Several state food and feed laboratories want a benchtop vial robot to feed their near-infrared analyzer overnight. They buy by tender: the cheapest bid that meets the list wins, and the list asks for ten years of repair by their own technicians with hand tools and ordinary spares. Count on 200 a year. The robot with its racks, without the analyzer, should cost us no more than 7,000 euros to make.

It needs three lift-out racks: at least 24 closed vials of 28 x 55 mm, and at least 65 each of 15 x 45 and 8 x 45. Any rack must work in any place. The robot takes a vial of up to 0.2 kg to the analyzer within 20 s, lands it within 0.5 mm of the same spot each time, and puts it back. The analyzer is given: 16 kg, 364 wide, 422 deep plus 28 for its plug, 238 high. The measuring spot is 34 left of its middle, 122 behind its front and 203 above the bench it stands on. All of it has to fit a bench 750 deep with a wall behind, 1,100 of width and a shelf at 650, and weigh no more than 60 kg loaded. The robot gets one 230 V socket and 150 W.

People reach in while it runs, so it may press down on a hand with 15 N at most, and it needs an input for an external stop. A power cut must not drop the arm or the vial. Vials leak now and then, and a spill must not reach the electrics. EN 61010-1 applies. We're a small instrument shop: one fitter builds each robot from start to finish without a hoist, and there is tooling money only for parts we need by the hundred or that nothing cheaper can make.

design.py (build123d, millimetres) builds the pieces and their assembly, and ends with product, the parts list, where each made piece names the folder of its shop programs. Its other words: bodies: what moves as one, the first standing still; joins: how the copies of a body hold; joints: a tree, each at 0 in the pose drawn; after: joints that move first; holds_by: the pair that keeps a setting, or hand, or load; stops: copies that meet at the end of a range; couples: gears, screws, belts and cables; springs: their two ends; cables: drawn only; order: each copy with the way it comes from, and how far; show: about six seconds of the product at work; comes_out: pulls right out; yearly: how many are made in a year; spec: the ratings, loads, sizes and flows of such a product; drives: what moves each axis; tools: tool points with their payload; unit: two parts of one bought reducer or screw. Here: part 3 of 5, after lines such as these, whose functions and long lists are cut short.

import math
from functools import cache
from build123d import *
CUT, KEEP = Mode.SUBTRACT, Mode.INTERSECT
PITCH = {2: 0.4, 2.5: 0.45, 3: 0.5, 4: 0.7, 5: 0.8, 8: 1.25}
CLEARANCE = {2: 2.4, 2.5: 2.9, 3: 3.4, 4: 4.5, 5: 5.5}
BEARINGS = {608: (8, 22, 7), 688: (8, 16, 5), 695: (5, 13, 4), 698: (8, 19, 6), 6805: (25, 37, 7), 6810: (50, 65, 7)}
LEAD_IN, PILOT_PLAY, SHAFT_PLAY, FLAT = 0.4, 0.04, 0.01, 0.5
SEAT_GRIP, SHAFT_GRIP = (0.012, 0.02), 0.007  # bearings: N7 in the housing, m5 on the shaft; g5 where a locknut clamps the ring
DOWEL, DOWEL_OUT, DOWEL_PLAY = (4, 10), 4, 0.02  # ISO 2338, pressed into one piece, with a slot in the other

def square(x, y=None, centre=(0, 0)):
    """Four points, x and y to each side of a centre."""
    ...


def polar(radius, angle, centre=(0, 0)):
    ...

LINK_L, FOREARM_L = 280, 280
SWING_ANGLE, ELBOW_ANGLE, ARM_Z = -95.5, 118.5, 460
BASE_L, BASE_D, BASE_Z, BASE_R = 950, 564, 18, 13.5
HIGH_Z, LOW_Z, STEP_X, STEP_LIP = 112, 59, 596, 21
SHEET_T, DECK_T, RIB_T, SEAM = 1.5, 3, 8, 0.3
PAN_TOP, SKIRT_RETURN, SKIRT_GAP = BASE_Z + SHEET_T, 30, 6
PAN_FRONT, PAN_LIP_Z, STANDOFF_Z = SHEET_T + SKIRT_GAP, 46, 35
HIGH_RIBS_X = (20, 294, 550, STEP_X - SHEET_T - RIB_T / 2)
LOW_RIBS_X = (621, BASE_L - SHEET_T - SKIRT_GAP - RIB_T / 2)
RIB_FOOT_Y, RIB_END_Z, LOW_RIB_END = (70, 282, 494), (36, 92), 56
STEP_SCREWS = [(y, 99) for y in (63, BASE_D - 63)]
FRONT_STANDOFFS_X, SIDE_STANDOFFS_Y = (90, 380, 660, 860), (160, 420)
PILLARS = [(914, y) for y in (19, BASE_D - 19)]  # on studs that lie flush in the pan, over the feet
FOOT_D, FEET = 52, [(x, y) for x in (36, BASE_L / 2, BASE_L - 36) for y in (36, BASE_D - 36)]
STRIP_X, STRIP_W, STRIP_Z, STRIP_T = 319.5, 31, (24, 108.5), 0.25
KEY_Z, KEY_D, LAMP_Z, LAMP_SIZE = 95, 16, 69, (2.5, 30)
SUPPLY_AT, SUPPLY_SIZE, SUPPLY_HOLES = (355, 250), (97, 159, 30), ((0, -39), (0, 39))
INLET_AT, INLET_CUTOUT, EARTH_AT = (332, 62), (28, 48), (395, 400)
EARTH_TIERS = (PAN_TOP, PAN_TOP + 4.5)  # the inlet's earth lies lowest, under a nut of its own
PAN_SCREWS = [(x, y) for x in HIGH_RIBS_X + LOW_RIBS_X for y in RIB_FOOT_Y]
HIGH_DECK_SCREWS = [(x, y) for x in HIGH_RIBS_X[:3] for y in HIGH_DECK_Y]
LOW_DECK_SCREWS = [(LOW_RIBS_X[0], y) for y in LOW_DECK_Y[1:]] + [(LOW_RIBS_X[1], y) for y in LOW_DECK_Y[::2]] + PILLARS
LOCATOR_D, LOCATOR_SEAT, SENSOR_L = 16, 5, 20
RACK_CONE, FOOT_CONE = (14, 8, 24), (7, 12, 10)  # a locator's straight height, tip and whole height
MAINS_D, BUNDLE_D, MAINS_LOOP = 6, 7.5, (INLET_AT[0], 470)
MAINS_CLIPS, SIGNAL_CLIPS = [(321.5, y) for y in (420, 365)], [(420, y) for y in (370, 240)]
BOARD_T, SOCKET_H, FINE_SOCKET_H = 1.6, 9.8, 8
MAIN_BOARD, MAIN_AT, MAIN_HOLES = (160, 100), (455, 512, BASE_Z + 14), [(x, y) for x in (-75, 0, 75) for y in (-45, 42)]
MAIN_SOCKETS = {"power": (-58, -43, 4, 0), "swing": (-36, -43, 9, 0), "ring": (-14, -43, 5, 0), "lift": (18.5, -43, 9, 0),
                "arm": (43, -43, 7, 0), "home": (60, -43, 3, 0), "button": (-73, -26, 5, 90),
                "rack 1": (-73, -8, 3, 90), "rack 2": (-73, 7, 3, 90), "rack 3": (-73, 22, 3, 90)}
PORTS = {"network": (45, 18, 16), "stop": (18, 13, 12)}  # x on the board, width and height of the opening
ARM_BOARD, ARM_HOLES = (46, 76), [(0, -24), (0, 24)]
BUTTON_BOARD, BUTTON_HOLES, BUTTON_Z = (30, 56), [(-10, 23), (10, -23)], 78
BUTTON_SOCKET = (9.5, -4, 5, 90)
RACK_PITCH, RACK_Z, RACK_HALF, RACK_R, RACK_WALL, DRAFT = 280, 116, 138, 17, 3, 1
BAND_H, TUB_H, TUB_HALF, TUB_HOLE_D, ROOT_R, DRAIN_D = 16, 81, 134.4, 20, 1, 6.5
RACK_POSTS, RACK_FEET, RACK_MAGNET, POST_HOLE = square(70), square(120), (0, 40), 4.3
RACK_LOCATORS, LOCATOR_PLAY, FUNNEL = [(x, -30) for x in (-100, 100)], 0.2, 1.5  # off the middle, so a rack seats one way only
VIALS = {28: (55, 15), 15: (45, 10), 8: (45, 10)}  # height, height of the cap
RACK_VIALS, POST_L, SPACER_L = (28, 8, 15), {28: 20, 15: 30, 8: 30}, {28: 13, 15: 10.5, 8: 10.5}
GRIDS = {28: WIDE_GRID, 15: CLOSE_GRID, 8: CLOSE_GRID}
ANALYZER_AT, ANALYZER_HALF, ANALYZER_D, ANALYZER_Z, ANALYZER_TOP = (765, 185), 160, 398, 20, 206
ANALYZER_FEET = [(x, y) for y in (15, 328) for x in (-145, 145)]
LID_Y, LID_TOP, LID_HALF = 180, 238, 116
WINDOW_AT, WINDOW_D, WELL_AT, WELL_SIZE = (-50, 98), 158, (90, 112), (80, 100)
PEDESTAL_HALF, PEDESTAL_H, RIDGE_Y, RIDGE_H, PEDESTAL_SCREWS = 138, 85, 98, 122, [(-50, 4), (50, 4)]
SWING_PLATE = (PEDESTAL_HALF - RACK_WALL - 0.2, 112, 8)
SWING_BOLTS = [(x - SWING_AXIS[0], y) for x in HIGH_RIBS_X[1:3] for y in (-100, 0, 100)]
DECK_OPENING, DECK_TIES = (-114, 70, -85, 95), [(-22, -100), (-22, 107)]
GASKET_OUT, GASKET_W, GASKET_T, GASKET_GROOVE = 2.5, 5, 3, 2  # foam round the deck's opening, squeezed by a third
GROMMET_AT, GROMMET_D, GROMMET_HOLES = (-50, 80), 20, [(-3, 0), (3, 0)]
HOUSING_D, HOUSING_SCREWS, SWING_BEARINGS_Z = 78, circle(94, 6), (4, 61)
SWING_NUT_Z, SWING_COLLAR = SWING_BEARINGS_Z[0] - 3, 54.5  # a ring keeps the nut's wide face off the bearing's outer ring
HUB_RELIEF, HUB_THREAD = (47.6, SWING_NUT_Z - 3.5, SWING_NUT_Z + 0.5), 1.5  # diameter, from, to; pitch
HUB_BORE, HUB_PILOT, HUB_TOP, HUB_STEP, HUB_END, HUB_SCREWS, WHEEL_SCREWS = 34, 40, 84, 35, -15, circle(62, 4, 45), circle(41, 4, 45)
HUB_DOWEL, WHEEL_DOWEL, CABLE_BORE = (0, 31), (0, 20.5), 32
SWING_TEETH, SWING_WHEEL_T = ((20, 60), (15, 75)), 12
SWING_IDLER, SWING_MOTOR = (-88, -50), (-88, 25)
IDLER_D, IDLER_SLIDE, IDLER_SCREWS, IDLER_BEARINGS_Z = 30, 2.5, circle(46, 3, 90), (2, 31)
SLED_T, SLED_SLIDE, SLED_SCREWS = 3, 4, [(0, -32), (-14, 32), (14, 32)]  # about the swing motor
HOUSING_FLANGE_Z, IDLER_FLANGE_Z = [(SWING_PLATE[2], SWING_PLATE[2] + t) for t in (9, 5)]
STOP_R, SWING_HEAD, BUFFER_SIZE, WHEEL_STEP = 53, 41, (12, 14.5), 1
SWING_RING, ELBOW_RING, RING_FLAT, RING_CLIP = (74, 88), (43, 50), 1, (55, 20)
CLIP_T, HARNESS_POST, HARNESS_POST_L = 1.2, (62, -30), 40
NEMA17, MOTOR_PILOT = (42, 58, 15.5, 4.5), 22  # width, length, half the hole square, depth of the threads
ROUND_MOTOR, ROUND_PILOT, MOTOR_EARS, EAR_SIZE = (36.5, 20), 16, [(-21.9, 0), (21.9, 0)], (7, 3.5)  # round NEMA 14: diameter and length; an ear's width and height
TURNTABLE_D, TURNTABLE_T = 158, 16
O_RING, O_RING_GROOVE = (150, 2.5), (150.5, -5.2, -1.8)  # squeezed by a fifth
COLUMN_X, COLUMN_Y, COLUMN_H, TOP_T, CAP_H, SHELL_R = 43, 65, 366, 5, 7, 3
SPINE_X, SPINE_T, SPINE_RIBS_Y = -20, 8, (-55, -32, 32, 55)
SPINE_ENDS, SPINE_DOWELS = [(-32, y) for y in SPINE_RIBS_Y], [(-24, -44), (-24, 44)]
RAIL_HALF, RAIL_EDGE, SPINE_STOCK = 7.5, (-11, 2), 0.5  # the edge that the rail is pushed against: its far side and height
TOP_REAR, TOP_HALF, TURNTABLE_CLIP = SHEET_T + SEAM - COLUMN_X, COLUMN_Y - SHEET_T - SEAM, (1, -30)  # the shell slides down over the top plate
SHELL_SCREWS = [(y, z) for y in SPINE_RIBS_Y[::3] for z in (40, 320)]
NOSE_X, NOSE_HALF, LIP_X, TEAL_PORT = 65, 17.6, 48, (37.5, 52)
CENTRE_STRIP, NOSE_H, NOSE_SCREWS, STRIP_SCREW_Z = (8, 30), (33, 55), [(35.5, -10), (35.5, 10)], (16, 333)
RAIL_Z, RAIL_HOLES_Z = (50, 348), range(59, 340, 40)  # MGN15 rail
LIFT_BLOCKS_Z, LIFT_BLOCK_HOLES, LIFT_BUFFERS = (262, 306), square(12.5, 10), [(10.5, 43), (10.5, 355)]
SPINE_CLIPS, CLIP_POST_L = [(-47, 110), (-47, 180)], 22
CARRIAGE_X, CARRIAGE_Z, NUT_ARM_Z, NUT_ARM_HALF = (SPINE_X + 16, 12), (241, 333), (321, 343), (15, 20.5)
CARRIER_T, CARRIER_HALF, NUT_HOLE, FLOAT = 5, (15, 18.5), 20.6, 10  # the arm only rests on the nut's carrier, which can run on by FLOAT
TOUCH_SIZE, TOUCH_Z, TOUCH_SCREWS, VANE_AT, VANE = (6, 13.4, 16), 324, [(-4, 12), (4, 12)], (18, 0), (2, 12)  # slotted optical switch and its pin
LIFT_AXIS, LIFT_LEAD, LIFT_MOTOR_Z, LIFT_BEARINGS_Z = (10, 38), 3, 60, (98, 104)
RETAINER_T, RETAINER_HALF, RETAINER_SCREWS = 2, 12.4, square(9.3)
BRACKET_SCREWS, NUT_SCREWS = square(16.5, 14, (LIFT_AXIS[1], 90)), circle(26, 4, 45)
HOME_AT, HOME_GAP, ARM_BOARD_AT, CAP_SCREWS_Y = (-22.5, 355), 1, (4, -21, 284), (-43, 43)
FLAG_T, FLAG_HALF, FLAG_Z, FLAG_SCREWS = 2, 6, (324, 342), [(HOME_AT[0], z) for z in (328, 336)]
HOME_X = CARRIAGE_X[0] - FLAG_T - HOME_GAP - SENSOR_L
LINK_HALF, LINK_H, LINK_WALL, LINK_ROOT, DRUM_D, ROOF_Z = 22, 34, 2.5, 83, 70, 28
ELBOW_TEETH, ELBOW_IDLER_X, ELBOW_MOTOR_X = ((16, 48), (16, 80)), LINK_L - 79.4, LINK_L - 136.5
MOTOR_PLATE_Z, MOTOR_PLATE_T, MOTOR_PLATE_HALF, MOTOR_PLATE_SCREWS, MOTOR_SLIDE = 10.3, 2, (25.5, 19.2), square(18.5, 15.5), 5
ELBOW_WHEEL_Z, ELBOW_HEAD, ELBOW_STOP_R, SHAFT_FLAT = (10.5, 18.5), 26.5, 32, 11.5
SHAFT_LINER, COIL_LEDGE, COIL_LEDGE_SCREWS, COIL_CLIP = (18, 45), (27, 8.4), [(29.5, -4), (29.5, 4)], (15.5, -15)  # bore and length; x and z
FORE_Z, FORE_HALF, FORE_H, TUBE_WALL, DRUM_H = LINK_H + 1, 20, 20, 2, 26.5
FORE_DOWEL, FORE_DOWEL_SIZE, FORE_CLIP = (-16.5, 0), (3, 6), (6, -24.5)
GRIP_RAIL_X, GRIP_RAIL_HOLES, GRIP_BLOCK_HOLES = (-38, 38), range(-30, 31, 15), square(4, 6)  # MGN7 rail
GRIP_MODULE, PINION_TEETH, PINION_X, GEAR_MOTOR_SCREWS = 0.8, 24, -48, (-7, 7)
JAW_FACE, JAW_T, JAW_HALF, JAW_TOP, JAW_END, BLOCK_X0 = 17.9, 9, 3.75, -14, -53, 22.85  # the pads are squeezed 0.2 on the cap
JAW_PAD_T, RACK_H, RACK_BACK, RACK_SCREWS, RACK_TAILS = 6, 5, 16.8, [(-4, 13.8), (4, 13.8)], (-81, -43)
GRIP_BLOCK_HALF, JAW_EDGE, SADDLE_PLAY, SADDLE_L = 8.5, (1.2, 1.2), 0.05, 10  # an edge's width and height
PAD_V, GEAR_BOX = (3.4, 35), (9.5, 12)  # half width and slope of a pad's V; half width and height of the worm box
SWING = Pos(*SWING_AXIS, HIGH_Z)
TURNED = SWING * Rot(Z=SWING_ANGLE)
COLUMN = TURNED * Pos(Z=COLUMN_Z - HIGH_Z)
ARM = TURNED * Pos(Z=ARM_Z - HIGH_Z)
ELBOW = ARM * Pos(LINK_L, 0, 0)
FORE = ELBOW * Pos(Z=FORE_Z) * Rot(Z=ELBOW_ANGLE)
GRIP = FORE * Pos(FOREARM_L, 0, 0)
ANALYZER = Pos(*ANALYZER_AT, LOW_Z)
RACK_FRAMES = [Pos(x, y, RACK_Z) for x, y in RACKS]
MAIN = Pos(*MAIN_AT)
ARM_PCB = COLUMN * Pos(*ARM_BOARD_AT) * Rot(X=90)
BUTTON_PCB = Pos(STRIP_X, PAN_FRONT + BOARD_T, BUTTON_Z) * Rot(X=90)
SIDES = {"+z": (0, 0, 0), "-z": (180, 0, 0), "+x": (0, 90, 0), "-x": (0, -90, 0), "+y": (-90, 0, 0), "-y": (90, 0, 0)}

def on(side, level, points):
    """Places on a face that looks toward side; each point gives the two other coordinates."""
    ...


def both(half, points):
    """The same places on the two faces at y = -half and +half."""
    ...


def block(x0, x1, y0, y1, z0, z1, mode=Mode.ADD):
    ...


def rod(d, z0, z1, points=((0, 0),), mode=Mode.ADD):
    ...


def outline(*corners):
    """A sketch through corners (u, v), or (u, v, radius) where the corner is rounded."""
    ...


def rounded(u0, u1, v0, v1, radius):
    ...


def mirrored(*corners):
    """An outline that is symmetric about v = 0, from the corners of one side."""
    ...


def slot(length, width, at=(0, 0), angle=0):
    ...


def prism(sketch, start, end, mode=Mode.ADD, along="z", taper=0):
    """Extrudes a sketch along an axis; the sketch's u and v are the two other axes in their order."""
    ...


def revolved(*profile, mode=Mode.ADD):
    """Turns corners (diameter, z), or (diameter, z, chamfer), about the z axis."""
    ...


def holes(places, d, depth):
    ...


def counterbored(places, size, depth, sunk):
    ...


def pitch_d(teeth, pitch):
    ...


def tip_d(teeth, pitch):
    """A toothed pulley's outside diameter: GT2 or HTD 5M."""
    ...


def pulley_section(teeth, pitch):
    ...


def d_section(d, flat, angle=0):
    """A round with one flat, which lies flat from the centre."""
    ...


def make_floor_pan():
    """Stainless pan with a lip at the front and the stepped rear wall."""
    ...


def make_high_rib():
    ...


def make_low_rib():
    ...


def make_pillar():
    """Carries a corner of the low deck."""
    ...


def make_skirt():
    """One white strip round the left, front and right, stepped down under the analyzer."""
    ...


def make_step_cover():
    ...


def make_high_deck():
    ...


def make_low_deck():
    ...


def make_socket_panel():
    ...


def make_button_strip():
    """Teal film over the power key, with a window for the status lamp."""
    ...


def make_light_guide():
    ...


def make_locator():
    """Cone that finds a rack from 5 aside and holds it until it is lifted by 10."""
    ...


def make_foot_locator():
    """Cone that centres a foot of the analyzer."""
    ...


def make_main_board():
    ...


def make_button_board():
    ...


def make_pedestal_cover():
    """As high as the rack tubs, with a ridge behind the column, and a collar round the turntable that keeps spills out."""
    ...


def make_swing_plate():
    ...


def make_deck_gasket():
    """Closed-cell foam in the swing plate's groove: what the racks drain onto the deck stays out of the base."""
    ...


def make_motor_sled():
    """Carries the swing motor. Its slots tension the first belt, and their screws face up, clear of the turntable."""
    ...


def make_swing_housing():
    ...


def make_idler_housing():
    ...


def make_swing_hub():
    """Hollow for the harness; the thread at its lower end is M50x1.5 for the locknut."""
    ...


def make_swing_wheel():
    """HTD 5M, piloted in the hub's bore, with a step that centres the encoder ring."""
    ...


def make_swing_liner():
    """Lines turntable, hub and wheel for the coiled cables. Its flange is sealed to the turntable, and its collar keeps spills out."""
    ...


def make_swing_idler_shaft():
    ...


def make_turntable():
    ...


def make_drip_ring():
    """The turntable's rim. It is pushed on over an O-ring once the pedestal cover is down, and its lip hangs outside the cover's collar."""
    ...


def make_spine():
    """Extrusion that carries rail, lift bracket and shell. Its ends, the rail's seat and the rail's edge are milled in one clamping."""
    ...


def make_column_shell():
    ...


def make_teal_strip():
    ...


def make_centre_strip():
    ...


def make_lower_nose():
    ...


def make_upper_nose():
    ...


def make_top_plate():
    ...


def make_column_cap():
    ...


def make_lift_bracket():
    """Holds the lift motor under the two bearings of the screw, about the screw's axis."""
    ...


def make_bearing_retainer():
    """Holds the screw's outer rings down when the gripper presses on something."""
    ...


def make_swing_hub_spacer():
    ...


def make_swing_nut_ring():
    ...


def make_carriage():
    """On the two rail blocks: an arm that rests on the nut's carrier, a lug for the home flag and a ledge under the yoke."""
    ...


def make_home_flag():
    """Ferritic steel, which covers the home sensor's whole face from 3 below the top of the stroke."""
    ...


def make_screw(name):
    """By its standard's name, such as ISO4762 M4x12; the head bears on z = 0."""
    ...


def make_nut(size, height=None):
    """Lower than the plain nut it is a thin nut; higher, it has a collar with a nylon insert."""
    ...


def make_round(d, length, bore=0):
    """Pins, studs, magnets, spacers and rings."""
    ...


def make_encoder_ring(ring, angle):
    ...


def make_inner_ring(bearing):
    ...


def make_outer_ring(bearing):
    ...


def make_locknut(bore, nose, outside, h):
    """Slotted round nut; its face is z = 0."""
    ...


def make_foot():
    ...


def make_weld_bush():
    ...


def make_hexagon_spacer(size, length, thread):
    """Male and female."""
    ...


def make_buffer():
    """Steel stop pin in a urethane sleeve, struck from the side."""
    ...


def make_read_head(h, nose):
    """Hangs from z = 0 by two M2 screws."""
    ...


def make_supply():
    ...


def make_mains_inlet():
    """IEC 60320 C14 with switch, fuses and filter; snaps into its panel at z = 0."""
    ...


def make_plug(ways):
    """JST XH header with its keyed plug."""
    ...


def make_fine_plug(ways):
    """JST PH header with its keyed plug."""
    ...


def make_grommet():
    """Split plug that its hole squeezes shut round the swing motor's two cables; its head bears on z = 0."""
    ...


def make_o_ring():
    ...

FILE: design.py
@cache
def make_stop_plug():
    """Terminal header 3.81 with its plug, about the board's edge; a wire link shuts the loop until a stop button is wired in."""
    with BuildPart() as part:
        block(-4.5, 4.5, -8.7, 0.5, 0, 7.2)
        block(-4.2, 4.2, 0.5, 9.5, 0.5, 11.1)
        prism(slot(11, 5.4, (0, 8.5), 90) - slot(7.8, 2.2, (0, 8.5), 90), 3.5, 5.1)
    return part.part


def clip_eye(d):
    return 7.5 + d / 2, CLIP_T + d / 2


@cache
def make_cable_clip(d):
    """P-clip for a cable or bundle that runs along y."""
    eye = clip_eye(d)
    with BuildPart() as part:
        prism(rounded(-4, eye[0], -4, 4, 1), 0, CLIP_T)
        holes(on("+z", CLIP_T, [(0, 0)]), 3.2, CLIP_T)
        for size, mode in ((2 * eye[1], Mode.ADD), (d, CUT)):
            with Locations(*on("+y", 0, [eye])):
                Cylinder(size / 2, 8, mode=mode)
    return part.part


@cache
def make_wall_clip():
    """Holds the thin leads against the wall at y = 0."""
    with BuildPart() as part:
        prism(outline((0, 0), (0.5, 0), (0.5, 6.5), (2.7, 6.5), (2.7, 0), (3.3, 0), (3.3, 7.1, 0.5), (0, 7.1)), -3, 3, along="x")
    return part.part


@cache
def make_stepper():
    """NEMA 17: the face is z = 0, and the plug looks toward +x."""
    width, length, pitch, depth = NEMA17
    h, c = width / 2, width / 2 - 4
    with BuildPart() as part:
        prism(mirrored((-h, c), (-c, h), (c, h), (h, c)), -length, 0)
        rod(MOTOR_PILOT, 0, 2)
        block(h, h + 5, -7, 7, -length / 2 - 4, -length / 2 + 4)
        rod(5, -10, 2, mode=CUT)
        holes(on("+z", 0, square(pitch)), 3, depth)
    return part.part


@cache
def make_round_stepper():
    """Round NEMA 14 with two ears: the face is z = 0, and the plug looks toward +x."""
    (d, length), (width, height) = ROUND_MOTOR, EAR_SIZE
    with BuildPart() as part:
        rod(d, -length, 0)
        prism(slot(math.dist(*MOTOR_EARS) + width, width), -height, 0)
        rod(ROUND_PILOT, 0, 1.5)
        block(0, d / 2 + 5, -6, 6, -length / 2 - 4, -length / 2 + 4)
        rod(5, -10, 2, mode=CUT)
        holes(on("+z", 0, MOTOR_EARS), 3, height)
    return part.part


@cache
def make_motor_shaft(d, length, flat_from):
    with BuildPart() as part:
        rod(d, -2 * d, length)
        block(d / 2 - FLAT, d, -d, d, flat_from, length, CUT)
    return part.part


@cache
def make_pulley(teeth, pitch, bore, length, nose=0, nose_d=0):
    """With a D bore; small ones have flanges."""
    with BuildPart() as part:
        prism(pulley_section(teeth, pitch), 0, length)
        if teeth <= 20:
            rod(tip_d(teeth, pitch) + 3.5, 0, 0.7)
            rod(tip_d(teeth, pitch) + 3.5, length - 0.7, length)
        if nose:
            rod(nose_d, length, length + nose)
        prism(d_section(bore + 0.04, bore / 2 - FLAT + 0.02), 0, length + nose, CUT)
    return part.part


@cache
def make_belt(teeth, pitch, span, width):
    with BuildPart() as part:
        for grown, mode in (({2: 0.8, 5: 1.7}[pitch], Mode.ADD), (0, CUT)):
            r0, r1 = (tip_d(n, pitch) / 2 + grown for n in teeth)
            a = 90 + math.degrees(math.asin((r1 - r0) / span))
            with BuildSketch(mode=Mode.PRIVATE) as loop:
                with BuildLine():
                    ThreePointArc(*[polar(r0, k) for k in (a, 180, -a)])
                    ThreePointArc(*[polar(r1, k, (span, 0)) for k in (a, 0, -a)])
                    for k in (a, -a):
                        Line(polar(r0, k), polar(r1, k, (span, 0)))
                make_face()
            prism(loop.sketch, 0, width, mode)
    return part.part


@cache
def make_lift_rail():
    """MGN15, upright, with its back on x = 0."""
    with BuildPart() as part:
        prism(mirrored((0, RAIL_HALF), (6, RAIL_HALF), (7, RAIL_HALF - 1), (8, RAIL_HALF), (10, RAIL_HALF)), *RAIL_Z)
        counterbored(on("+x", 10, [(0, z) for z in RAIL_HOLES_Z]), 3, 10, 4.5)
    return part.part


@cache
def make_lift_block():
    """MGN15C."""
    with BuildPart() as part:
        block(4, 16, -16, 16, -21, 21)
        prism(mirrored((0, 7.55), (6.1, 7.55), (7, 6.65), (7.9, 7.55), (10.3, 7.55)), -21, 21, CUT)
        holes(on("+x", 16, LIFT_BLOCK_HOLES), 3, 4)
    return part.part


@cache
def make_grip_rail():
    """MGN7, hanging from z = 0."""
    with BuildPart() as part:
        prism(outline((-3.5, 0), (3.5, 0), (3.5, -2.6), (2.9, -3.2), (3.5, -3.8), (3.5, -4.8), (-3.5, -4.8), (-3.5, -3.8), (-2.9, -3.2), (-3.5, -2.6)),
              GRIP_RAIL_X[0], GRIP_RAIL_X[1] - 1, along="x")
        holes(on("-z", -4.8, [(x, 0) for x in GRIP_RAIL_HOLES]), 2.4, 4.8)
        holes(on("-z", -4.8, [(x, 0) for x in GRIP_RAIL_HOLES]), 4.2, 2.3)
    return part.part


@cache
def make_grip_block():
    """MGN7C."""
    with BuildPart() as part:
        block(-11.25, 11.25, -GRIP_BLOCK_HALF, GRIP_BLOCK_HALF, -8, -1.5)
        prism(outline((-3.55, 0), (3.55, 0), (3.55, -2.65), (3, -3.2), (3.55, -3.75), (3.55, -5), (-3.55, -5), (-3.55, -3.75), (-3, -3.2), (-3.55, -2.65)), -12, 12, CUT, "x")
        holes(on("-z", -8, GRIP_BLOCK_HOLES), 2, 2.5)
    return part.part


COUPLING_SCREWS = [(0, 4.5), (0, 19.5)]
SCREW_END, SCREW_STEP, SCREW_SHOULDER = LIFT_MOTOR_Z + 22, LIFT_BEARINGS_Z[0] - 5.5, LIFT_BEARINGS_Z[1] + BEARINGS[698][2]
SCREW_END_D = 6  # the M8x1 locknut passes over it


@cache
def make_lead_screw():
    end, slip, tight = SCREW_END_D - SHAFT_PLAY, BEARINGS[698][0] - SHAFT_PLAY, BEARINGS[688][0] + SHAFT_GRIP
    with BuildPart() as part:
        revolved((0, SCREW_END), (end, SCREW_END, 0.5), (end, SCREW_STEP), (slip, SCREW_STEP, 0.5), (slip, SCREW_SHOULDER), (12, SCREW_SHOULDER, 0.5),
                 (12, COLUMN_H - 1, 1), (tight, COLUMN_H - 1), (tight, COLUMN_H + TOP_T, 0.5), (0, COLUMN_H + TOP_T))
        block(SCREW_END_D / 2 - FLAT, end, -end, end, SCREW_END, SCREW_END + 9, CUT)
    return part.part


@cache
def make_lead_nut():
    with BuildPart() as part:
        revolved((12.1, -5), (32, -5), (32, 0), (20, 0), (20, 16), (12.1, 16))
        prism(rounded(-13, 16, -16, 16, 0), -5, 16, KEEP)
        holes(on("+z", 0, NUT_SCREWS), CLEARANCE[3], 5)
    return part.part


@cache
def make_coupling():
    with BuildPart() as part:
        revolved((5, 0), (19, 0), (19, 9), (16, 9), (16, 15), (19, 15), (19, 24), (SCREW_END_D, 24), (SCREW_END_D, 13), (5, 13))
        holes(on("+x", 9.5, COUPLING_SCREWS), 4, 8)
    return part.part


@cache
def make_gear_motor():
    """The worm box hangs from z = 0, with its output pointing down; the lead's plug stands on the encoder's board."""
    with BuildPart() as part:
        block(-9, 8, -GEAR_BOX[0], GEAR_BOX[0], -GEAR_BOX[1], 0)
        block(-46, -42, -4, 4, -8, -1)
        with Locations(Location((-24, 0, -6.5), SIDES["+x"])):
            Cylinder(5.5, 30)
        block(-42, -39, -6, 6, -12.5, -0.5)
        rod(3, -12, -6, mode=CUT)
        holes(on("+z", 0, [(0, y) for y in GEAR_MOTOR_SCREWS]), 2, 5)
    return part.part


@cache
def make_vial(d):
    h, cap = VIALS[d]
    neck = d - 3 if d > 10 else d - 1
    with BuildPart() as part:
        revolved((0, 0), (d, 0, d / 25), (d, h - cap - 2), (neck, h - cap), (neck, h - 1.5), (neck - 2, h - 1.5), (neck - 2, 1.2), (0, 1.2))
    return part.part


@cache
def make_vial_cap(d):
    h, cap = VIALS[d]
    neck, outside = (d - 3, d) if d > 10 else (d - 1, d + 0.6)
    with BuildPart() as part:
        rim = [(outside, h - 4), (outside - 1, h - 3), (outside, h - 2.5)] if d == max(VIALS) else []  # the wide snap caps have a rim
        revolved((neck, h - cap), (outside, h - cap), *rim, (outside, h, 0.6), (0, h), (0, h - 1.5), (neck, h - 1.5))
    return part.part


def lid_section(inset, top):
    half, z = ANALYZER_HALF - inset, ANALYZER_TOP
    return outline((-half, z), (half, z), (half - 6, z + 0.42 * (top - z), 20 - inset), (LID_HALF + inset / 2, top, 32), (-LID_HALF - inset / 2, top, 32), (6 - half, z + 0.42 * (top - z), 20 - inset))


def analyzer_plan():
    return rounded(-ANALYZER_HALF, ANALYZER_HALF, 0, ANALYZER_D, 11)


def well_plan(inset=0):
    (x, y), (w, d) = WELL_AT, WELL_SIZE
    return rounded(x - w / 2 + inset, x + w / 2 - inset, y - d / 2 + inset, y + d / 2 - inset, 10)


BAND_Z, SIDE_SEAM_Y, BAND_SEAM_Y, LID_FRAME, FILTER_Y = 106, 254, (251, 243), 4, (75, 175)


@cache
def make_analyzer_body():
    half, top = ANALYZER_HALF, ANALYZER_TOP
    with BuildPart() as part:
        prism(analyzer_plan(), ANALYZER_Z, top)
        fillet(part.edges().group_by(Axis.Z)[0], 3)
        prism(lid_section(0, LID_TOP), LID_Y, ANALYZER_D - 11, along="y")
        prism(rounded(-half, half, top, LID_TOP + 1, 0) - lid_section(1, LID_TOP - 1), LID_Y + LID_FRAME, LID_Y + LID_FRAME + 1, CUT, "y")
        prism(rounded(-half, half, SIDE_SEAM_Y, ANALYZER_D, 0) - rounded(1 - half, half - 1, 0, ANALYZER_D - 1, 10), top - 1.5, top - 0.5, CUT)
        prism(outline((0, 0), (0, ANALYZER_Z), (ANALYZER_D, ANALYZER_Z, 8), (ANALYZER_D, LID_TOP, 18), (LID_Y - 20, LID_TOP), (-20, LID_TOP), (-20, 0)), -half, half, KEEP, "x")
        block(-half, half, 0, LID_Y, top - 2, top, CUT)
        rod(WINDOW_D, top - 8, top, [WINDOW_AT], CUT)
        prism(well_plan(), top - 16, top, CUT)
        for k in (-1, 1):
            block(k * half, k * (half - 1), SIDE_SEAM_Y, SIDE_SEAM_Y + 1.5, ANALYZER_Z, BAND_Z, CUT)
        block(half - 12, half, *FILTER_Y, ANALYZER_Z, ANALYZER_Z + 4, CUT)  # the air filter's slot
        rod(22, 0, ANALYZER_Z, ANALYZER_FEET)
        rod(LOCATOR_D + 0.6, 0, FOOT_CONE[2] + 2, ANALYZER_FEET, CUT)
    return part.part

@cache
def make_analyzer_band():
    with BuildPart() as part:
        sections = [Pos(Z=z) * outline((22 - w, k - 24, 6), (w - 22, k - 24, 6), (w, 8, 20), (w, end - 12), (w - 5, end), (5 - w, end), (-w, end - 12), (-w, 8, 20))
                    for z, w, k, end in ((BAND_Z, 182, 0, 280), (ANALYZER_TOP - 2, 180, 2, 266), (ANALYZER_TOP, 174, 6, 265))]
        loft(sections, ruled=True)
        prism(analyzer_plan(), BAND_Z, ANALYZER_TOP, CUT)
        low, high = BAND_SEAM_Y
        for k in (-1, 1):
            prism(outline((low, BAND_Z), (low + 1, BAND_Z), (high + 1, ANALYZER_TOP), (high, ANALYZER_TOP)), k * 179, k * 183, CUT, "x")
    return part.part


@cache
def make_analyzer_front():
    with BuildPart() as part:
        block(12 - ANALYZER_HALF, ANALYZER_HALF - 12, -1, 0, ANALYZER_Z, BAND_Z)
    return part.part


@cache
def make_analyzer_top():
    """Teal work top, which runs up the front of the lid."""
    with BuildPart() as part:
        prism(analyzer_plan(), ANALYZER_TOP - 2, ANALYZER_TOP)
        block(-ANALYZER_HALF, ANALYZER_HALF, LID_Y, ANALYZER_D, 0, LID_TOP, CUT)
        prism(lid_section(12, ANALYZER_TOP + 19), LID_Y - 1, LID_Y, along="y")
        rod(WINDOW_D, 0, LID_TOP, [WINDOW_AT], CUT)
        prism(well_plan(), 0, LID_TOP, CUT)
    return part.part


@cache
def make_analyzer_lamp():
    with BuildPart() as part:
        prism(slot(212, 2.6, (0, ANALYZER_TOP + 16)), LID_Y - 1.6, LID_Y - 1, along="y")
    return part.part


@cache
def make_analyzer_rim():
    with BuildPart() as part:
        revolved((WINDOW_D - 28, -8), (WINDOW_D, -8), (WINDOW_D, 0.6, 0.5), (WINDOW_D - 28, 0.6, 0.5))
    return part.part


@cache
def make_analyzer_table():
    """Turntable for solids, with the window off its centre."""
    with BuildPart() as part:
        revolved((0, -8), (WINDOW_D - 28, -8), (WINDOW_D - 28, -1), (WINDOW_D - 44, -1), (WINDOW_D - 44, -2), (0, -2))
        rod(54, -2, -1, [(16, 0)])
        rod(34, -3, -1, [(16, 0)], CUT)
    return part.part


@cache
def make_analyzer_well():
    with BuildPart() as part:
        prism(well_plan(), -16, 0)
        loft([Pos(Z=0) * well_plan(2), Pos(Z=-12) * well_plan(12)], mode=CUT)
    return part.part


@cache
def make_analyzer_holder():
    with BuildPart() as part:
        prism(rounded(-21, 21, -21, 21, 6), -12, -6)
        revolved((0, -6), (7, -6), (7, -1), (11, 5), (11, 8, 1), (0, 8))
    return part.part


@cache
def make_analyzer_grille():
    with BuildPart() as part:
        block(-128, 128, 22, 300, 9, ANALYZER_Z)
        for x in range(-115, 116, 46):
            block(x - 8, x + 8, 22, 28, 9, ANALYZER_Z - 3, CUT)
    return part.part


@cache
def make_analyzer_drawer():
    """Grip of the air filter."""
    with BuildPart() as part:
        prism(outline((128, 15), (150, 15), (158, 8, 3), (163, 14), (165, 14), (160, 3, 4), (148, 11), (128, 11)), *FILTER_Y, along="y")
    return part.part


@cache
def make_analyzer_strain_relief():
    """The moulded plug and boot of its mains lead."""
    with BuildPart() as part:
        prism(rounded(-12, 12, -8, 8, 3), 0, 14)
        revolved((0, 14), (13, 14), (9, 28), (0, 28))
        rod(6, 4, 28, mode=CUT)
    return part.part


# Where the copies stand


def at(frame, places):
    return [frame * place for place in places]


def levels(frame, heights, centre=(0, 0)):
    return [frame * Pos(*centre, z) for z in heights]


def toward(a, b):
    """A belt's place and span, from its small wheel to its large one."""
    return Pos(*a) * Rot(Z=math.degrees(math.atan2(b[1] - a[1], b[0] - a[0]))), math.dist(a, b)


def in_racks(places, sizes=RACK_VIALS):
    """The same places in each rack for vials of these sizes; places may depend on the size."""
    return [frame * place for frame, d in zip(RACK_FRAMES, RACK_VIALS) if d in sizes for place in (places(d) if callable(places) else places)]


def plate_z(d, tier):
    return TUB_H + POST_L[d] + tier * (SHEET_T + SPACER_L[d])


def sockets(frame, table, ways):
    return [frame * Pos(x, y, BOARD_T) * Rot(Z=a) for x, y, n, a in table.values() if n == ways]


def stands_in(d):
    return in_racks([Pos(x, y, plate_z(d, 0) + SHEET_T) for x, y in GRIDS[d]], [d])


SPINE_CLIP_PLACES = [place * Rot(Z=a) for place, a in zip(at(COLUMN, on("+x", SPINE_X, SPINE_CLIPS)), (90, -90))]
LOOP_CLIP = ARM_PCB * Pos(*ARM_HOLES[0], BOARD_T + CLIP_POST_L)
HARNESS_CLIPS = [SWING * on("-z", -HARNESS_POST_L, [HARNESS_POST])[0] * Rot(Z=-90), COLUMN * Pos(*TURNTABLE_CLIP)]
FORE_CLIP_PLACE, SLED = FORE * Pos(*FORE_CLIP, FORE_H) * Rot(Z=90), SWING * Pos(*SWING_MOTOR, SWING_PLATE[2])
COIL_BRACKET, NUT_Z = ELBOW * Pos(Z=COIL_LEDGE[1]), NUT_ARM_Z[0] - CARRIER_T
COIL_CLIP_PLACE, TOUCH = COIL_BRACKET * Pos(*COIL_CLIP, -SHEET_T) * Rot(Y=180), COLUMN * Pos(LIFT_AXIS[0] + NUT_ARM_HALF[0], LIFT_AXIS[1], TOUCH_Z)
ANALYZER_INLET = on("+y", ANALYZER_D, [(-90, 45)])[0]
HERE, HALF_TURN, FLIP = Location(), [Rot(Z=0), Rot(Z=180)], Rot(X=180)
SWING_BELTS = [toward(SWING_MOTOR, SWING_IDLER), toward(SWING_IDLER, (0, 0))]
ELBOW_BELTS = [toward((ELBOW_MOTOR_X, 0), (ELBOW_IDLER_X, 0)), toward((ELBOW_IDLER_X, 0), (LINK_L, 0))]
SWING_MOTOR_AT = SLED * Pos(Z=SLED_T) * Rot(Z=90) * FLIP
LIFT_MOTOR_AT = COLUMN * Pos(*LIFT_AXIS, LIFT_MOTOR_Z) * Rot(Z=-90)
ELBOW_MOTOR_AT = ARM * Pos(ELBOW_MOTOR_X, 0, MOTOR_PLATE_Z + MOTOR_PLATE_T) * FLIP
IDLER, LIFT, ELBOW_IDLER, PINION = SWING * Pos(*SWING_IDLER), COLUMN * Pos(*LIFT_AXIS), ARM * Pos(ELBOW_IDLER_X, 0), GRIP * Pos(PINION_X, 0)
SHAFT, BUTTON_BACK = ELBOW * Rot(Z=ELBOW_ANGLE), BUTTON_PCB * Pos(*BUTTON_SOCKET[:2]) * Rot(Z=90) * FLIP
TEAL_ENDS, RACK_TOP = [(TEAL_PORT[0], k * TEAL_PORT[1]) for k in (-1, 1)], JAW_TOP - JAW_PAD_T
FINGERS, BOARD_POSTS = at(GRIP, [turn * Pos(JAW_FACE, 0) for turn in HALF_TURN]), [(MAIN_AT[0] + x, MAIN_AT[1] + y) for x, y in MAIN_HOLES]
RING_Z, ELBOW_RING_Z, RING_T = HUB_END - WHEEL_STEP, ELBOW_WHEEL_Z[1], 1.5
SWING_HEAD_H, ELBOW_HEAD_H = -RING_Z - RING_T - 0.5, ROOF_Z - ELBOW_RING_Z - RING_T - 0.5


def made(make, folder, material, finish, places, body="base", **more):
    return dict(make=make, places=places, body=body, piece={"folder": folder, "material": material, "finish": finish, **more})


def bought(make, name, places, body="base", finish=None, **more):
    return dict(make=make, places=places, body=body, piece={"bought": name, **({"finish": finish} if finish else {}), **more})


def screws(name, places, body="base", finish="stainless steel"):
    return bought(lambda: make_screw(name), name, places, body, finish)


def thread(male, d, start, end, pitch=None):
    return {"male": male, "d": d, "pitch": pitch or PITCH[d], "from": list(start), "to": list(end)}


def tapped_in(places, d, depth):
    return [thread(False, d, place.position, (place * Pos(Z=-depth)).position) for place in places]


def bearings(name, number, places, fixed, turning):
    sold = f"BEARING {number}" if number != 6810 else "ball bearing 6810-2Z 50x65x7"
    grams = [{"grams": 18}, {"grams": 34}] if number == 6810 else [{}, {}]
    return {f"{name} inner ring": bought(lambda: make_inner_ring(number), sold, places, turning, "steel", **grams[0]),
            f"{name} outer ring": bought(lambda: make_outer_ring(number), sold, places, fixed, "steel", **grams[1])}


def stepper(name, sold, shaft, place, body, grams, make=make_stepper, mounts=square(NEMA17[2]), depth=NEMA17[3]):
    return {name: bought(make, sold, [place], body, "black paint", material="steel", grams=grams, threads=tapped_in(on("+z", 0, mounts), 3, depth)),
            f"{name} shaft": bought(lambda: make_motor_shaft(5, *shaft), sold, [place * Rot(Z=90)], "lift screw" if body == "column" else name.lower(), "steel", material="steel")}


def pulley(teeth, pitch, bore, length, place, body, *nose):
    return bought(lambda: make_pulley(teeth, pitch, bore, length, *nose), f"{'GT2' if pitch == 2 else 'HTD 5M'} pulley {teeth} teeth, D bore {bore}", [place], body, "aluminium", material="aluminium")


def belt(teeth, pitch, run, width, frame, z, body):
    length = 2 * run[1] + pitch * sum(teeth) / 2 + (pitch_d(teeth[1] - teeth[0], pitch) / 2) ** 2 / run[1]
    sold = f"{'GT2' if pitch == 2 else 'HTD 5M'} toothed belt {round(length / pitch) * pitch} x {width}"
    return bought(lambda: make_belt(teeth, pitch, run[1], width), sold, [frame * Pos(Z=z) * run[0]], body, "black rubber", material="rubber")


def plugs(ways, places, body="base"):
    return bought(lambda: make_plug(ways), f"JST XH header and plug, {ways} way", places, body, "ivory plastic", material="PA6", grams=0.3 * ways)


def fine_plugs(ways, places, body):
    return bought(lambda: make_fine_plug(ways), f"JST PH header and plug, {ways} way, contacts SPH-004T", places, body, "ivory plastic", material="PA6", grams=0.15 * ways)


def buffers(places, body):
    return bought(make_buffer, "stop pin M5, steel in a urethane buffer sleeve 12 x 14.5", places, body, "black plastic", material="steel", grams=8, threads=[thread(True, 5, (0, 0, 0), (0, 0, -7))])


def clips(places, body, d=3):
    return bought(lambda: make_cable_clip(d), f"cable P-clip {d}, for M3", places, body, "black plastic", material="PA6")


def dowels(places, body, size=DOWEL, out=DOWEL_OUT):
    """The places lie on the face that they stand out of."""
    return bought(lambda: make_round(*size), "ISO2338 {}x{}".format(*size), [place * Pos(Z=out - size[1]) for place in places], body)


def hexagon_spacers(size, length, depth, places):
    return bought(lambda: make_hexagon_spacer(size, length, depth), f"hexagon spacer M{size} x {length}, male and female", places, finish=BARE, material="aluminium",
                  threads=[thread(True, size, (0, 0, length), (0, 0, length + depth)), thread(False, size, (0, 0, 0), (0, 0, depth))])


def encoder_ring(ring, angle, place, body, grams):
    return bought(lambda: make_encoder_ring(ring, angle), "magnetic encoder ring {} x {}, D bore, with distance-coded index marks".format(*ring), [place], body, "dark grey plastic", grams=grams)


def analyzer(make, finish, grams, place=HERE):
    return bought(make, "NIR analyzer for liquids and solids, with its own mains lead", [ANALYZER * place], finish=finish, grams=grams)


def vials(name, d, places, body="base"):
    sold = f"glass vial {d} x {VIALS[d][0]} with cap"
    return {name: bought(lambda: make_vial(d), sold, places, body, "clear", material="glass", prop=True),
            f"{name} cap": bought(lambda: make_vial_cap(d), sold, places, body, "white plastic", material="PP", prop=True)}


ALU, SHEET_ALU, PROFILE, STAINLESS, FREE_STAINLESS = "aluminium 6061-T6", "aluminium 5052-H32", "aluminium 6063-T6", "stainless steel 304", "stainless steel 303"
WHITE, GREY, TEAL, BARE, BRIGHT = "#f1f2f2 paint", "#77828a paint", "#00807d paint", "aluminium", "stainless steel"
WHITE_PLASTIC, TEAL_PLASTIC = "#f1f2f2 plastic", "#00807d plastic"
LIFT_GUIDE, GRIP_GUIDE = "profile rail MGN15 x 298 with two MGN15C blocks", "profile rail MGN7 x 75 with two MGN7C blocks"
LEAD_SCREW = "lead screw Tr12x3 with machined ends and polymer flange nut"
GEAR_MOTOR = "DC worm gear motor 12 mm, 24 V 1.5 W, 25 rpm, 0.2 N m, with encoder and 6-way plug"
STEPPER_17 = "stepper motor NEMA 17, 24 V 1.5 A, 0.45 N m, with encoder"
SENSOR_THREAD = [thread(True, 8, (0, 0, 0), (0, 0, SENSOR_L), 1)]

PARTS = {
    "Floor pan": made(make_floor_pan, "floor_pan", STAINLESS, BRIGHT, [HERE]),
    "High rib": made(make_high_rib, "high_rib", SHEET_ALU, BARE, [Pos(x, 0) for x in HIGH_RIBS_X]),
    "Low rib": made(make_low_rib, "low_rib", SHEET_ALU, BARE, [Pos(x, 0) for x in LOW_RIBS_X]),
    "Pillar": made(make_pillar, "pillar", ALU, BARE, on("+z", PAN_TOP, PILLARS)),
    "Pan screw": screws("ISO7380 M4x10", on("-z", BASE_Z, PAN_SCREWS)),
    "Foot": bought(make_foot, "rubber foot 52 x 18 with M8 stud", on("+z", BASE_Z, FEET), finish="black rubber", grams=55, threads=[thread(True, 8, (0, 0, 0), (0, 0, 10))]),
    "Foot nut": bought(lambda: make_nut(8), "ISO4032 M8", on("+z", PAN_TOP, FEET)),
    "Earth stud": bought(lambda: make_round(4, 12), "STUD M4x12", on("+z", BASE_Z, [EARTH_AT])),
    "Earth lock washer": bought(lambda: make_round(8, 0.5, 4.3), "serrated lock washer DIN 6798 A4.3", levels(HERE, EARTH_TIERS, EARTH_AT), finish=BRIGHT, material="steel"),
    "Earth lug": bought(lambda: make_round(9, 0.8, 4.3), "ring terminal M4", levels(Pos(Z=0.5), EARTH_TIERS, EARTH_AT), finish="tin", material="brass"),
    "Earth nut": bought(lambda: make_nut(4), "ISO4032 M4", levels(Pos(Z=1.3), EARTH_TIERS, EARTH_AT)),
    "Clip stud": bought(lambda: make_round(3, 8), "STUD M3x8", on("+z", BASE_Z, MAINS_CLIPS + SIGNAL_CLIPS)),
    "Mains cable clip": clips(on("+z", PAN_TOP, MAINS_CLIPS), "base", MAINS_D),
    "Signal cable clip": clips(on("+z", PAN_TOP, SIGNAL_CLIPS), "base", BUNDLE_D),
    "Clip nut": bought(lambda: make_nut(3), "ISO4032 M3", on("+z", PAN_TOP + CLIP_T, MAINS_CLIPS + SIGNAL_CLIPS)),
    "Power supply": bought(make_supply, "enclosed power supply 100-240 V to 24 V 150 W, with terminal cover", [Pos(*SUPPLY_AT, PAN_TOP)], finish=BARE, grams=480, threads=tapped_in(on("-z", 0, SUPPLY_HOLES), 3, 6)),
    "Supply screw": screws("ISO7380 M3x6", at(Pos(*SUPPLY_AT), on("-z", BASE_Z, SUPPLY_HOLES))),
    "Board standoff": bought(lambda: make_round(4.2, 14, 3), "STANDOFF M3x14", on("+z", BASE_Z, BOARD_POSTS)),
    "Main board": made(make_main_board, "main_board", "FR4", "green", [MAIN]),
    **{f"Main plug {n}": plugs(n, sockets(MAIN, MAIN_SOCKETS, n)) for n in (3, 4, 5, 7, 9)},
    "Main stop plug": bought(make_stop_plug, "terminal header and plug 3.81, 2 way, with a wire link", [MAIN * Pos(PORTS["stop"][0], MAIN_BOARD[1] / 2, BOARD_T)], finish="green plastic", material="PA6", grams=3),
    "Main board screw": screws("ISO7380 M3x6", at(MAIN, on("+z", BOARD_T, MAIN_HOLES))),
    "Socket panel": made(make_socket_panel, "socket_panel", SHEET_ALU, BARE, [Pos(Y=BASE_D)]),
    "Panel screw": screws("ISO7380 M4x10", on("+y", BASE_D + SHEET_T, [(x, z) for x in HIGH_RIBS_X[1:3] for z in RIB_END_Z])),
    "Mains inlet": bought(make_mains_inlet, "mains inlet C14 250 V 2 A with switch, fuses and filter", on("+y", BASE_D + SHEET_T, [INLET_AT]), finish="black plastic", grams=70),
    "Skirt": made(make_skirt, "skirt", SHEET_ALU, WHITE, [HERE]),
    "Weld bush": bought(make_weld_bush, "aluminium stud-welding bush M3 x 6",
                        on("+y", SHEET_T, [(x, STANDOFF_Z) for x in FRONT_STANDOFFS_X] + [(STRIP_X + x, BUTTON_Z + z) for x, z in BUTTON_HOLES])
                        + on("-x", BASE_L - SHEET_T, [(y, STANDOFF_Z) for y in SIDE_STANDOFFS_Y]),
                        finish=BARE, material=SHEET_ALU, threads=[thread(False, 3, (0, 0, SKIRT_GAP), (0, 0, 1))]),
    "Button strip": made(make_button_strip, "button_strip", "PET", TEAL_PLASTIC, [Pos(STRIP_X, 0)]),
    "Light guide": made(make_light_guide, "light_guide", "acrylic", "#c4d63a plastic", [Pos(STRIP_X, 0, LAMP_Z)]),
    "Button board": made(make_button_board, "button_board", "FR4", "green", [BUTTON_PCB]),
    "Button plug": plugs(BUTTON_SOCKET[2], [BUTTON_BACK]),
    "Button board screw": screws("ISO7380 M3x6", at(BUTTON_PCB, on("-z", 0, BUTTON_HOLES))),
    "Skirt front screw": screws("ISO7380 M3x6", on("+y", PAN_FRONT + SHEET_T, [(x, STANDOFF_Z) for x in FRONT_STANDOFFS_X])),
    "Skirt side screw": screws("ISO4762 M3x12", on("-x", LOW_RIBS_X[1] - RIB_T / 2, [(y, STANDOFF_Z) for y in SIDE_STANDOFFS_Y])),
    "Skirt rear screw": screws("ISO7380 M4x10", on("+y", BASE_D, [(HIGH_RIBS_X[0], z) for z in RIB_END_Z])),
    "Low deck": made(make_low_deck, "low_deck", SHEET_ALU, GREY, [Pos(Z=LOW_Z)]),
    "Pillar stud": bought(lambda: make_round(4, 10), "STUD M4x10", on("+z", BASE_Z, PILLARS)),
    "Low deck screw": screws("ISO10642 M3x8", on("+z", LOW_Z, LOW_DECK_SCREWS)),
    "Step cover": made(make_step_cover, "step_cover", SHEET_ALU, WHITE, [HERE]),
    "Step screw": screws("ISO7380 M3x6", on("+x", STEP_X, STEP_SCREWS), finish="blackened steel"),
    "High deck": made(make_high_deck, "high_deck", SHEET_ALU, GREY, [Pos(Z=HIGH_Z)]),
    "High deck screw": screws("ISO10642 M3x8", on("+z", HIGH_Z, HIGH_DECK_SCREWS)),
    "Rack sensor": bought(lambda: make_round(8, SENSOR_L), "Hall sensor M8x1 x 20, 24 V, PNP, IP67", in_racks(on("-z", HIGH_Z - RACK_Z, [RACK_MAGNET])), finish="brass", grams=8, threads=SENSOR_THREAD),
    "Sensor nut": bought(lambda: make_nut(8, 4), "ISO4035 M8x1", in_racks(on("-z", HIGH_Z - DECK_T - RACK_Z, [RACK_MAGNET]))),
    "Locator": made(make_locator, "locator", "acetal (POM)", "black plastic", LOCATORS := in_racks(on("+z", HIGH_Z - RACK_Z, RACK_LOCATORS))),
    "Foot locator": made(make_foot_locator, "foot_locator", "acetal (POM)", "black plastic", FOOT_LOCATORS := at(ANALYZER, on("+z", 0, ANALYZER_FEET[1::2]))),
    "Locator screw": screws("ISO7380 M3x8", [place * Pos(Z=LOCATOR_SEAT) for place in LOCATORS + FOOT_LOCATORS]),

    "Swing plate": made(make_swing_plate, "swing_plate", ALU, BARE, [SWING]),
    "Swing plate screw": screws("ISO4762 M4x20", at(SWING, on("+z", SWING_PLATE[2], SWING_BOLTS))),
    "Deck gasket": made(make_deck_gasket, "deck_gasket", "foam", "black rubber", levels(SWING, [GASKET_GROOVE - GASKET_T])),
    "Deck tie screw": screws("ISO4762 M4x12", at(SWING, on("+z", SWING_PLATE[2], DECK_TIES))),
    "Swing grommet": bought(make_grommet, "split sealing grommet for a 20 hole and two cables of 3, EPDM", [GROMMET := SWING * Pos(*GROMMET_AT, SWING_PLATE[2])], finish="black rubber", material="rubber EPDM"),
    "Swing housing": made(make_swing_housing, "swing_housing", ALU, BARE, [SWING]),
    "Swing housing screw": screws("ISO4762 M5x16", at(SWING, on("+z", HOUSING_FLANGE_Z[1], HOUSING_SCREWS))),
    **bearings("Swing bearing", 6810, levels(SWING, SWING_BEARINGS_Z), "base", "column"),
    "Idler housing": made(make_idler_housing, "idler_housing", ALU, BARE, [IDLER]),
    "Idler housing washer": bought(lambda: make_round(12, 1.6, 4.3), "heavy washer DIN 7349 M4", at(IDLER, on("+z", IDLER_FLANGE_Z[1], IDLER_SCREWS)), finish=BRIGHT, material="steel"),
    "Idler housing screw": screws("ISO4762 M4x14", at(IDLER, on("+z", IDLER_FLANGE_Z[1] + 1.6, IDLER_SCREWS))),
    **bearings("Swing idler bearing", 608, levels(IDLER, IDLER_BEARINGS_Z), "base", "swing idler"),
    "Swing idler shaft": made(make_swing_idler_shaft, "swing_idler_shaft", FREE_STAINLESS, BRIGHT, [IDLER], "swing idler"),
    "Swing idler pulley": pulley(SWING_TEETH[0][1], 2, 8, 9, IDLER * Pos(Z=-11), "swing idler", 4, 12),
    "Swing idler pinion": pulley(SWING_TEETH[1][0], 5, 8, SWING_WHEEL_T, IDLER * Pos(Z=HUB_END - SWING_WHEEL_T), "swing idler", 4, 16),
    **stepper("Swing motor", STEPPER_17, (24, 5), SWING_MOTOR_AT, "base", 340),
    "Motor sled": made(make_motor_sled, "motor_sled", STAINLESS, BRIGHT, [SLED]),
    "Motor sled screw": screws("ISO4762 M4x10", at(SLED, on("+z", SLED_T, SLED_SCREWS))),
    "Swing motor screw": screws("ISO7380 M3x6", at(SLED, on("-z", 0, square(NEMA17[2])))),
    "Swing motor pulley": pulley(SWING_TEETH[0][0], 2, 5, 9, SWING_MOTOR_AT * Pos(Z=SLED_T + SWING_PLATE[2] + 2) * Rot(Z=90), "swing motor"),
    "Swing motor belt": belt(SWING_TEETH[0], 2, SWING_BELTS[0], 6, SWING, -9.5, "base"),
    "Swing belt": belt(SWING_TEETH[1], 5, SWING_BELTS[1], 9, SWING, HUB_END - SWING_WHEEL_T + 1.5, "base"),
    "Swing read head": bought(lambda: make_read_head(SWING_HEAD_H, 4.5), "magnetic encoder read head with index, 5 V, 14 high", [SWING * Pos(SWING_HEAD, 0)], finish="black plastic", grams=8),
    "Swing head screw": screws("ISO4762 M2x8", at(SWING, on("-z", -4, [(SWING_HEAD + 3, y) for y in (-6.5, 6.5)]))),
    "Swing buffer": buffers(at(SWING, on("-z", 0, [(0, STOP_R)])), "base"),
    "Ring cable clip": clips(at(SWING, on("-z", 0, [RING_CLIP])), "base"),
    "Ring clip screw": screws("ISO7380 M3x6", at(SWING, on("-z", -CLIP_T, [RING_CLIP]))),
    "Harness post": hexagon_spacers(3, HARNESS_POST_L, 6, at(SWING, on("+z", -HARNESS_POST_L, [HARNESS_POST]))),
    "Harness clip": clips(HARNESS_CLIPS[:1], "base", BUNDLE_D),
    "Harness clip screw": screws("ISO7380 M3x6", [HARNESS_CLIPS[0] * Pos(Z=CLIP_T)]),
    "Pedestal cover": made(make_pedestal_cover, "pedestal_cover", "ABS", WHITE_PLASTIC, [SWING]),
    "Pedestal screw": screws("ISO7380 M3x10", at(SWING, on("-x", -PEDESTAL_HALF, PEDESTAL_SCREWS) + on("+x", PEDESTAL_HALF, PEDESTAL_SCREWS))),

    "Swing hub": made(make_swing_hub, "swing_hub", ALU, BARE, [TURNED], "column", threads=[thread(True, 50, (0, 0, HUB_END), (0, 0, HUB_RELIEF[1]), HUB_THREAD)]),
    "Swing hub spacer": made(make_swing_hub_spacer, "swing_hub_spacer", ALU, BARE, levels(TURNED, [SWING_BEARINGS_Z[0] + BEARINGS[6810][2]]), "column"),
    "Hub dowel": dowels(at(TURNED, on("+z", HUB_TOP, [HUB_DOWEL]) + on("-z", HUB_END, [WHEEL_DOWEL])), "column"),
    "Swing nut ring": made(make_swing_nut_ring, "swing_nut_ring", ALU, BARE, levels(TURNED, [SWING_NUT_Z]), "column"),
    "Swing locknut": bought(lambda: make_locknut(50, 61, 70, 11), "bearing locknut KM10, DIN 981 M50x1.5", levels(TURNED, [SWING_NUT_Z]), "column", "blackened steel", material="steel", threads=[thread(False, 50, (0, 0, 0), (0, 0, -11), 1.5)]),
    "Swing wheel": made(make_swing_wheel, "swing_wheel", ALU, BARE, [TURNED * Pos(Z=HUB_END)], "column"),
    "Swing wheel screw": screws("ISO4762 M4x20", at(TURNED, on("-z", HUB_END - SWING_WHEEL_T, WHEEL_SCREWS)), "column"),
    "Swing stop screw": screws("ISO4762 M5x10", at(TURNED, on("+z", RING_Z, [(STOP_R, 0)])), "column"),
    "Swing encoder ring": encoder_ring(SWING_RING, 90, TURNED * Pos(Z=RING_Z), "column", 10),
    "Turntable": made(make_turntable, "turntable", ALU, WHITE, [COLUMN], "column"),
    "Turntable seal": bought(make_o_ring, "ORING {}x{}".format(*O_RING), levels(COLUMN, [sum(O_RING_GROOVE[1:]) / 2]), "column", "black rubber", material="rubber FKM"),
    "Drip ring": made(make_drip_ring, "drip_ring", ALU, WHITE, [COLUMN], "column"),
    "Swing liner": made(make_swing_liner, "swing_liner", "PA12", WHITE_PLASTIC, [COLUMN], "column"),
    "Hub screw": screws("ISO4762 M5x16", at(COLUMN, on("+z", -6, HUB_SCREWS)), "column"),
    "Spine": made(make_spine, "spine", PROFILE, BARE, [COLUMN], "column"),
    "Turntable clip": clips(HARNESS_CLIPS[1:], "column", BUNDLE_D),
    "Turntable clip screw": screws("ISO7380 M3x6", [HARNESS_CLIPS[1] * Pos(Z=CLIP_T)], "column"),
    "Spine dowel": dowels(at(COLUMN, on("-z", 0, SPINE_DOWELS)), "column"),
    "Spine screw": screws("ISO4762 M5x20", at(COLUMN, on("-z", 6 - TURNTABLE_T, SPINE_ENDS)), "column"),
    "Lift rail": bought(make_lift_rail, LIFT_GUIDE, [COLUMN * Pos(SPINE_X, 0)], "column", "steel", material="steel"),
    "Lift rail screw": screws("ISO4762 M3x12", at(COLUMN, on("+x", SPINE_X + 5.5, [(0, z) for z in RAIL_HOLES_Z])), "column"),
    "Lift buffer": buffers(at(COLUMN, on("+x", SPINE_X, LIFT_BUFFERS)), "column"),
    "Spine cable clip": clips(SPINE_CLIP_PLACES, "column"),
    "Spine clip screw": screws("ISO7380 M3x6", [place * Pos(Z=CLIP_T) for place in SPINE_CLIP_PLACES], "column"),
    "Home sensor": bought(lambda: make_round(8, SENSOR_L), "inductive home sensor M8x1 x 20, range 2, 24 V, PNP", at(COLUMN, on("+x", HOME_X, [HOME_AT])), "column", "brass", grams=8, threads=SENSOR_THREAD),
    "Home sensor nut": bought(lambda: make_nut(8, 4), "ISO4035 M8x1", at(COLUMN, on("+x", SPINE_X, [HOME_AT])), "column"),
    "Lift bracket": made(make_lift_bracket, "lift_bracket", ALU, BARE, [LIFT], "column"),
    "Lift bracket screw": screws("ISO4762 M4x14", at(COLUMN, on("+x", SPINE_X + 7, BRACKET_SCREWS)), "column"),
    **stepper("Lift motor", STEPPER_17, (20, 5), LIFT_MOTOR_AT, "column", 340),
    "Lift motor screw": screws("ISO4762 M3x10", at(LIFT, on("+z", LIFT_MOTOR_Z + 6, square(NEMA17[2]))), "column"),
    **bearings("Screw bearing", 698, levels(LIFT, LIFT_BEARINGS_Z), "column", "lift screw"),
    "Bearing retainer": made(make_bearing_retainer, "bearing_retainer", STAINLESS, BRIGHT, levels(LIFT, [SCREW_SHOULDER]), "column"),
    "Retainer screw": screws("ISO4762 M2.5x8", at(LIFT, on("+z", SCREW_SHOULDER + RETAINER_T, RETAINER_SCREWS)), "column"),
    **bearings("Top bearing", 688, levels(LIFT, [COLUMN_H]), "column", "lift screw"),

    "Lead screw": bought(make_lead_screw, LEAD_SCREW, [LIFT], "lift screw", "steel", material="steel", threads=[thread(True, 8, (0, 0, SCREW_STEP), (0, 0, LIFT_BEARINGS_Z[0] + 1), 1)]),
    "Screw locknut": bought(lambda: make_locknut(8, 11, 15, 5), "bearing locknut M8x1", levels(LIFT, LIFT_BEARINGS_Z[:1]), "lift screw", "blackened steel", material="steel", threads=[thread(False, 8, (0, 0, 0), (0, 0, -5), 1)]),
    "Coupling": bought(make_coupling, "beam coupling 19 x 24, bores 5 and 6", [COUPLING := LIFT * Pos(Z=LIFT_MOTOR_Z + 8)], "lift screw", BARE, material="aluminium",
                       threads=tapped_in(on("+x", 9.5, COUPLING_SCREWS), 4, 7)),
    "Coupling screw": screws("ISO4026 M4x6", at(COUPLING, on("+x", 8, COUPLING_SCREWS[:1]) + on("+x", 8.5, COUPLING_SCREWS[1:])), "lift screw"),
    "Teal strip": made(make_teal_strip, "teal_strip", PROFILE, TEAL, [COLUMN, COLUMN * Pos(Z=COLUMN_H) * FLIP], "column"),
    "Lower nose": made(make_lower_nose, "lower_nose", ALU, TEAL, [COLUMN], "column"),
    "Upper nose": made(make_upper_nose, "upper_nose", ALU, TEAL, [COLUMN * Pos(Z=COLUMN_H) * FLIP], "column"),
    "Teal strip screw": screws("ISO4762 M3x16", at(COLUMN, on("-z", 6 - TURNTABLE_T, TEAL_ENDS)), "column"),
    "Lower nose screw": screws("ISO4762 M3x16", at(COLUMN, on("-z", 6 - TURNTABLE_T, NOSE_SCREWS)), "column"),
    "Top plate": made(make_top_plate, "top_plate", ALU, BARE, [COLUMN * Pos(Z=COLUMN_H)], "column"),
    "Top plate screw": screws("ISO10642 M5x16", at(COLUMN, on("+z", COLUMN_H + TOP_T, SPINE_ENDS)), "column"),
    "Front top screw": screws("ISO10642 M3x12", at(COLUMN, on("+z", COLUMN_H + TOP_T, TEAL_ENDS + NOSE_SCREWS)), "column"),
    "Column shell": made(make_column_shell, "column_shell", SHEET_ALU, WHITE, [COLUMN], "column"),
    "Shell screw": screws("ISO7380 M3x6", at(COLUMN, on("-x", -COLUMN_X, SHELL_SCREWS)), "column"),
    "Centre strip": made(make_centre_strip, "centre_strip", PROFILE, "#dfe0e4 paint", [COLUMN], "column"),
    "Centre strip screw": screws("ISO7380 M2.5x8", at(COLUMN, both(NOSE_HALF, [(NOSE_X - CENTRE_STRIP[0] / 2, z) for z in STRIP_SCREW_Z])), "column"),
    "Column cap": made(make_column_cap, "column_cap", "PA12", GREY, [COLUMN * Pos(Z=COLUMN_H)], "column"),
    "Column cap screw": screws("ISO7380 M2.5x8", at(COLUMN, on("-x", -COLUMN_X - 1.5, [(y, COLUMN_H + TOP_T / 2) for y in CAP_SCREWS_Y])), "column"),

    "Lift block": bought(make_lift_block, LIFT_GUIDE, levels(COLUMN, LIFT_BLOCKS_Z, (SPINE_X, 0)), "arm", "steel", grams=59, threads=tapped_in(on("+x", 16, LIFT_BLOCK_HOLES), 3, 4)),
    "Carriage": made(make_carriage, "carriage", ALU, BARE, [COLUMN], "arm"),
    "Carriage screw": screws("ISO4762 M3x16", at(COLUMN, on("+x", CARRIAGE_X[1] - 3.5, [(u, z + v) for z in LIFT_BLOCKS_Z for u, v in LIFT_BLOCK_HOLES])), "arm"),
    "Home flag": made(make_home_flag, "home_flag", "stainless steel 430", BRIGHT, [COLUMN * Pos(CARRIAGE_X[0], 0)], "arm"),
    "Home flag screw": screws("ISO4762 M3x14", at(COLUMN, on("+x", CARRIAGE_X[1] - 4, FLAG_SCREWS)), "arm"),
    "Lead nut": bought(make_lead_nut, LEAD_SCREW, levels(LIFT, [NUT_Z]), "nut", "ivory plastic", material="acetal (POM)"),
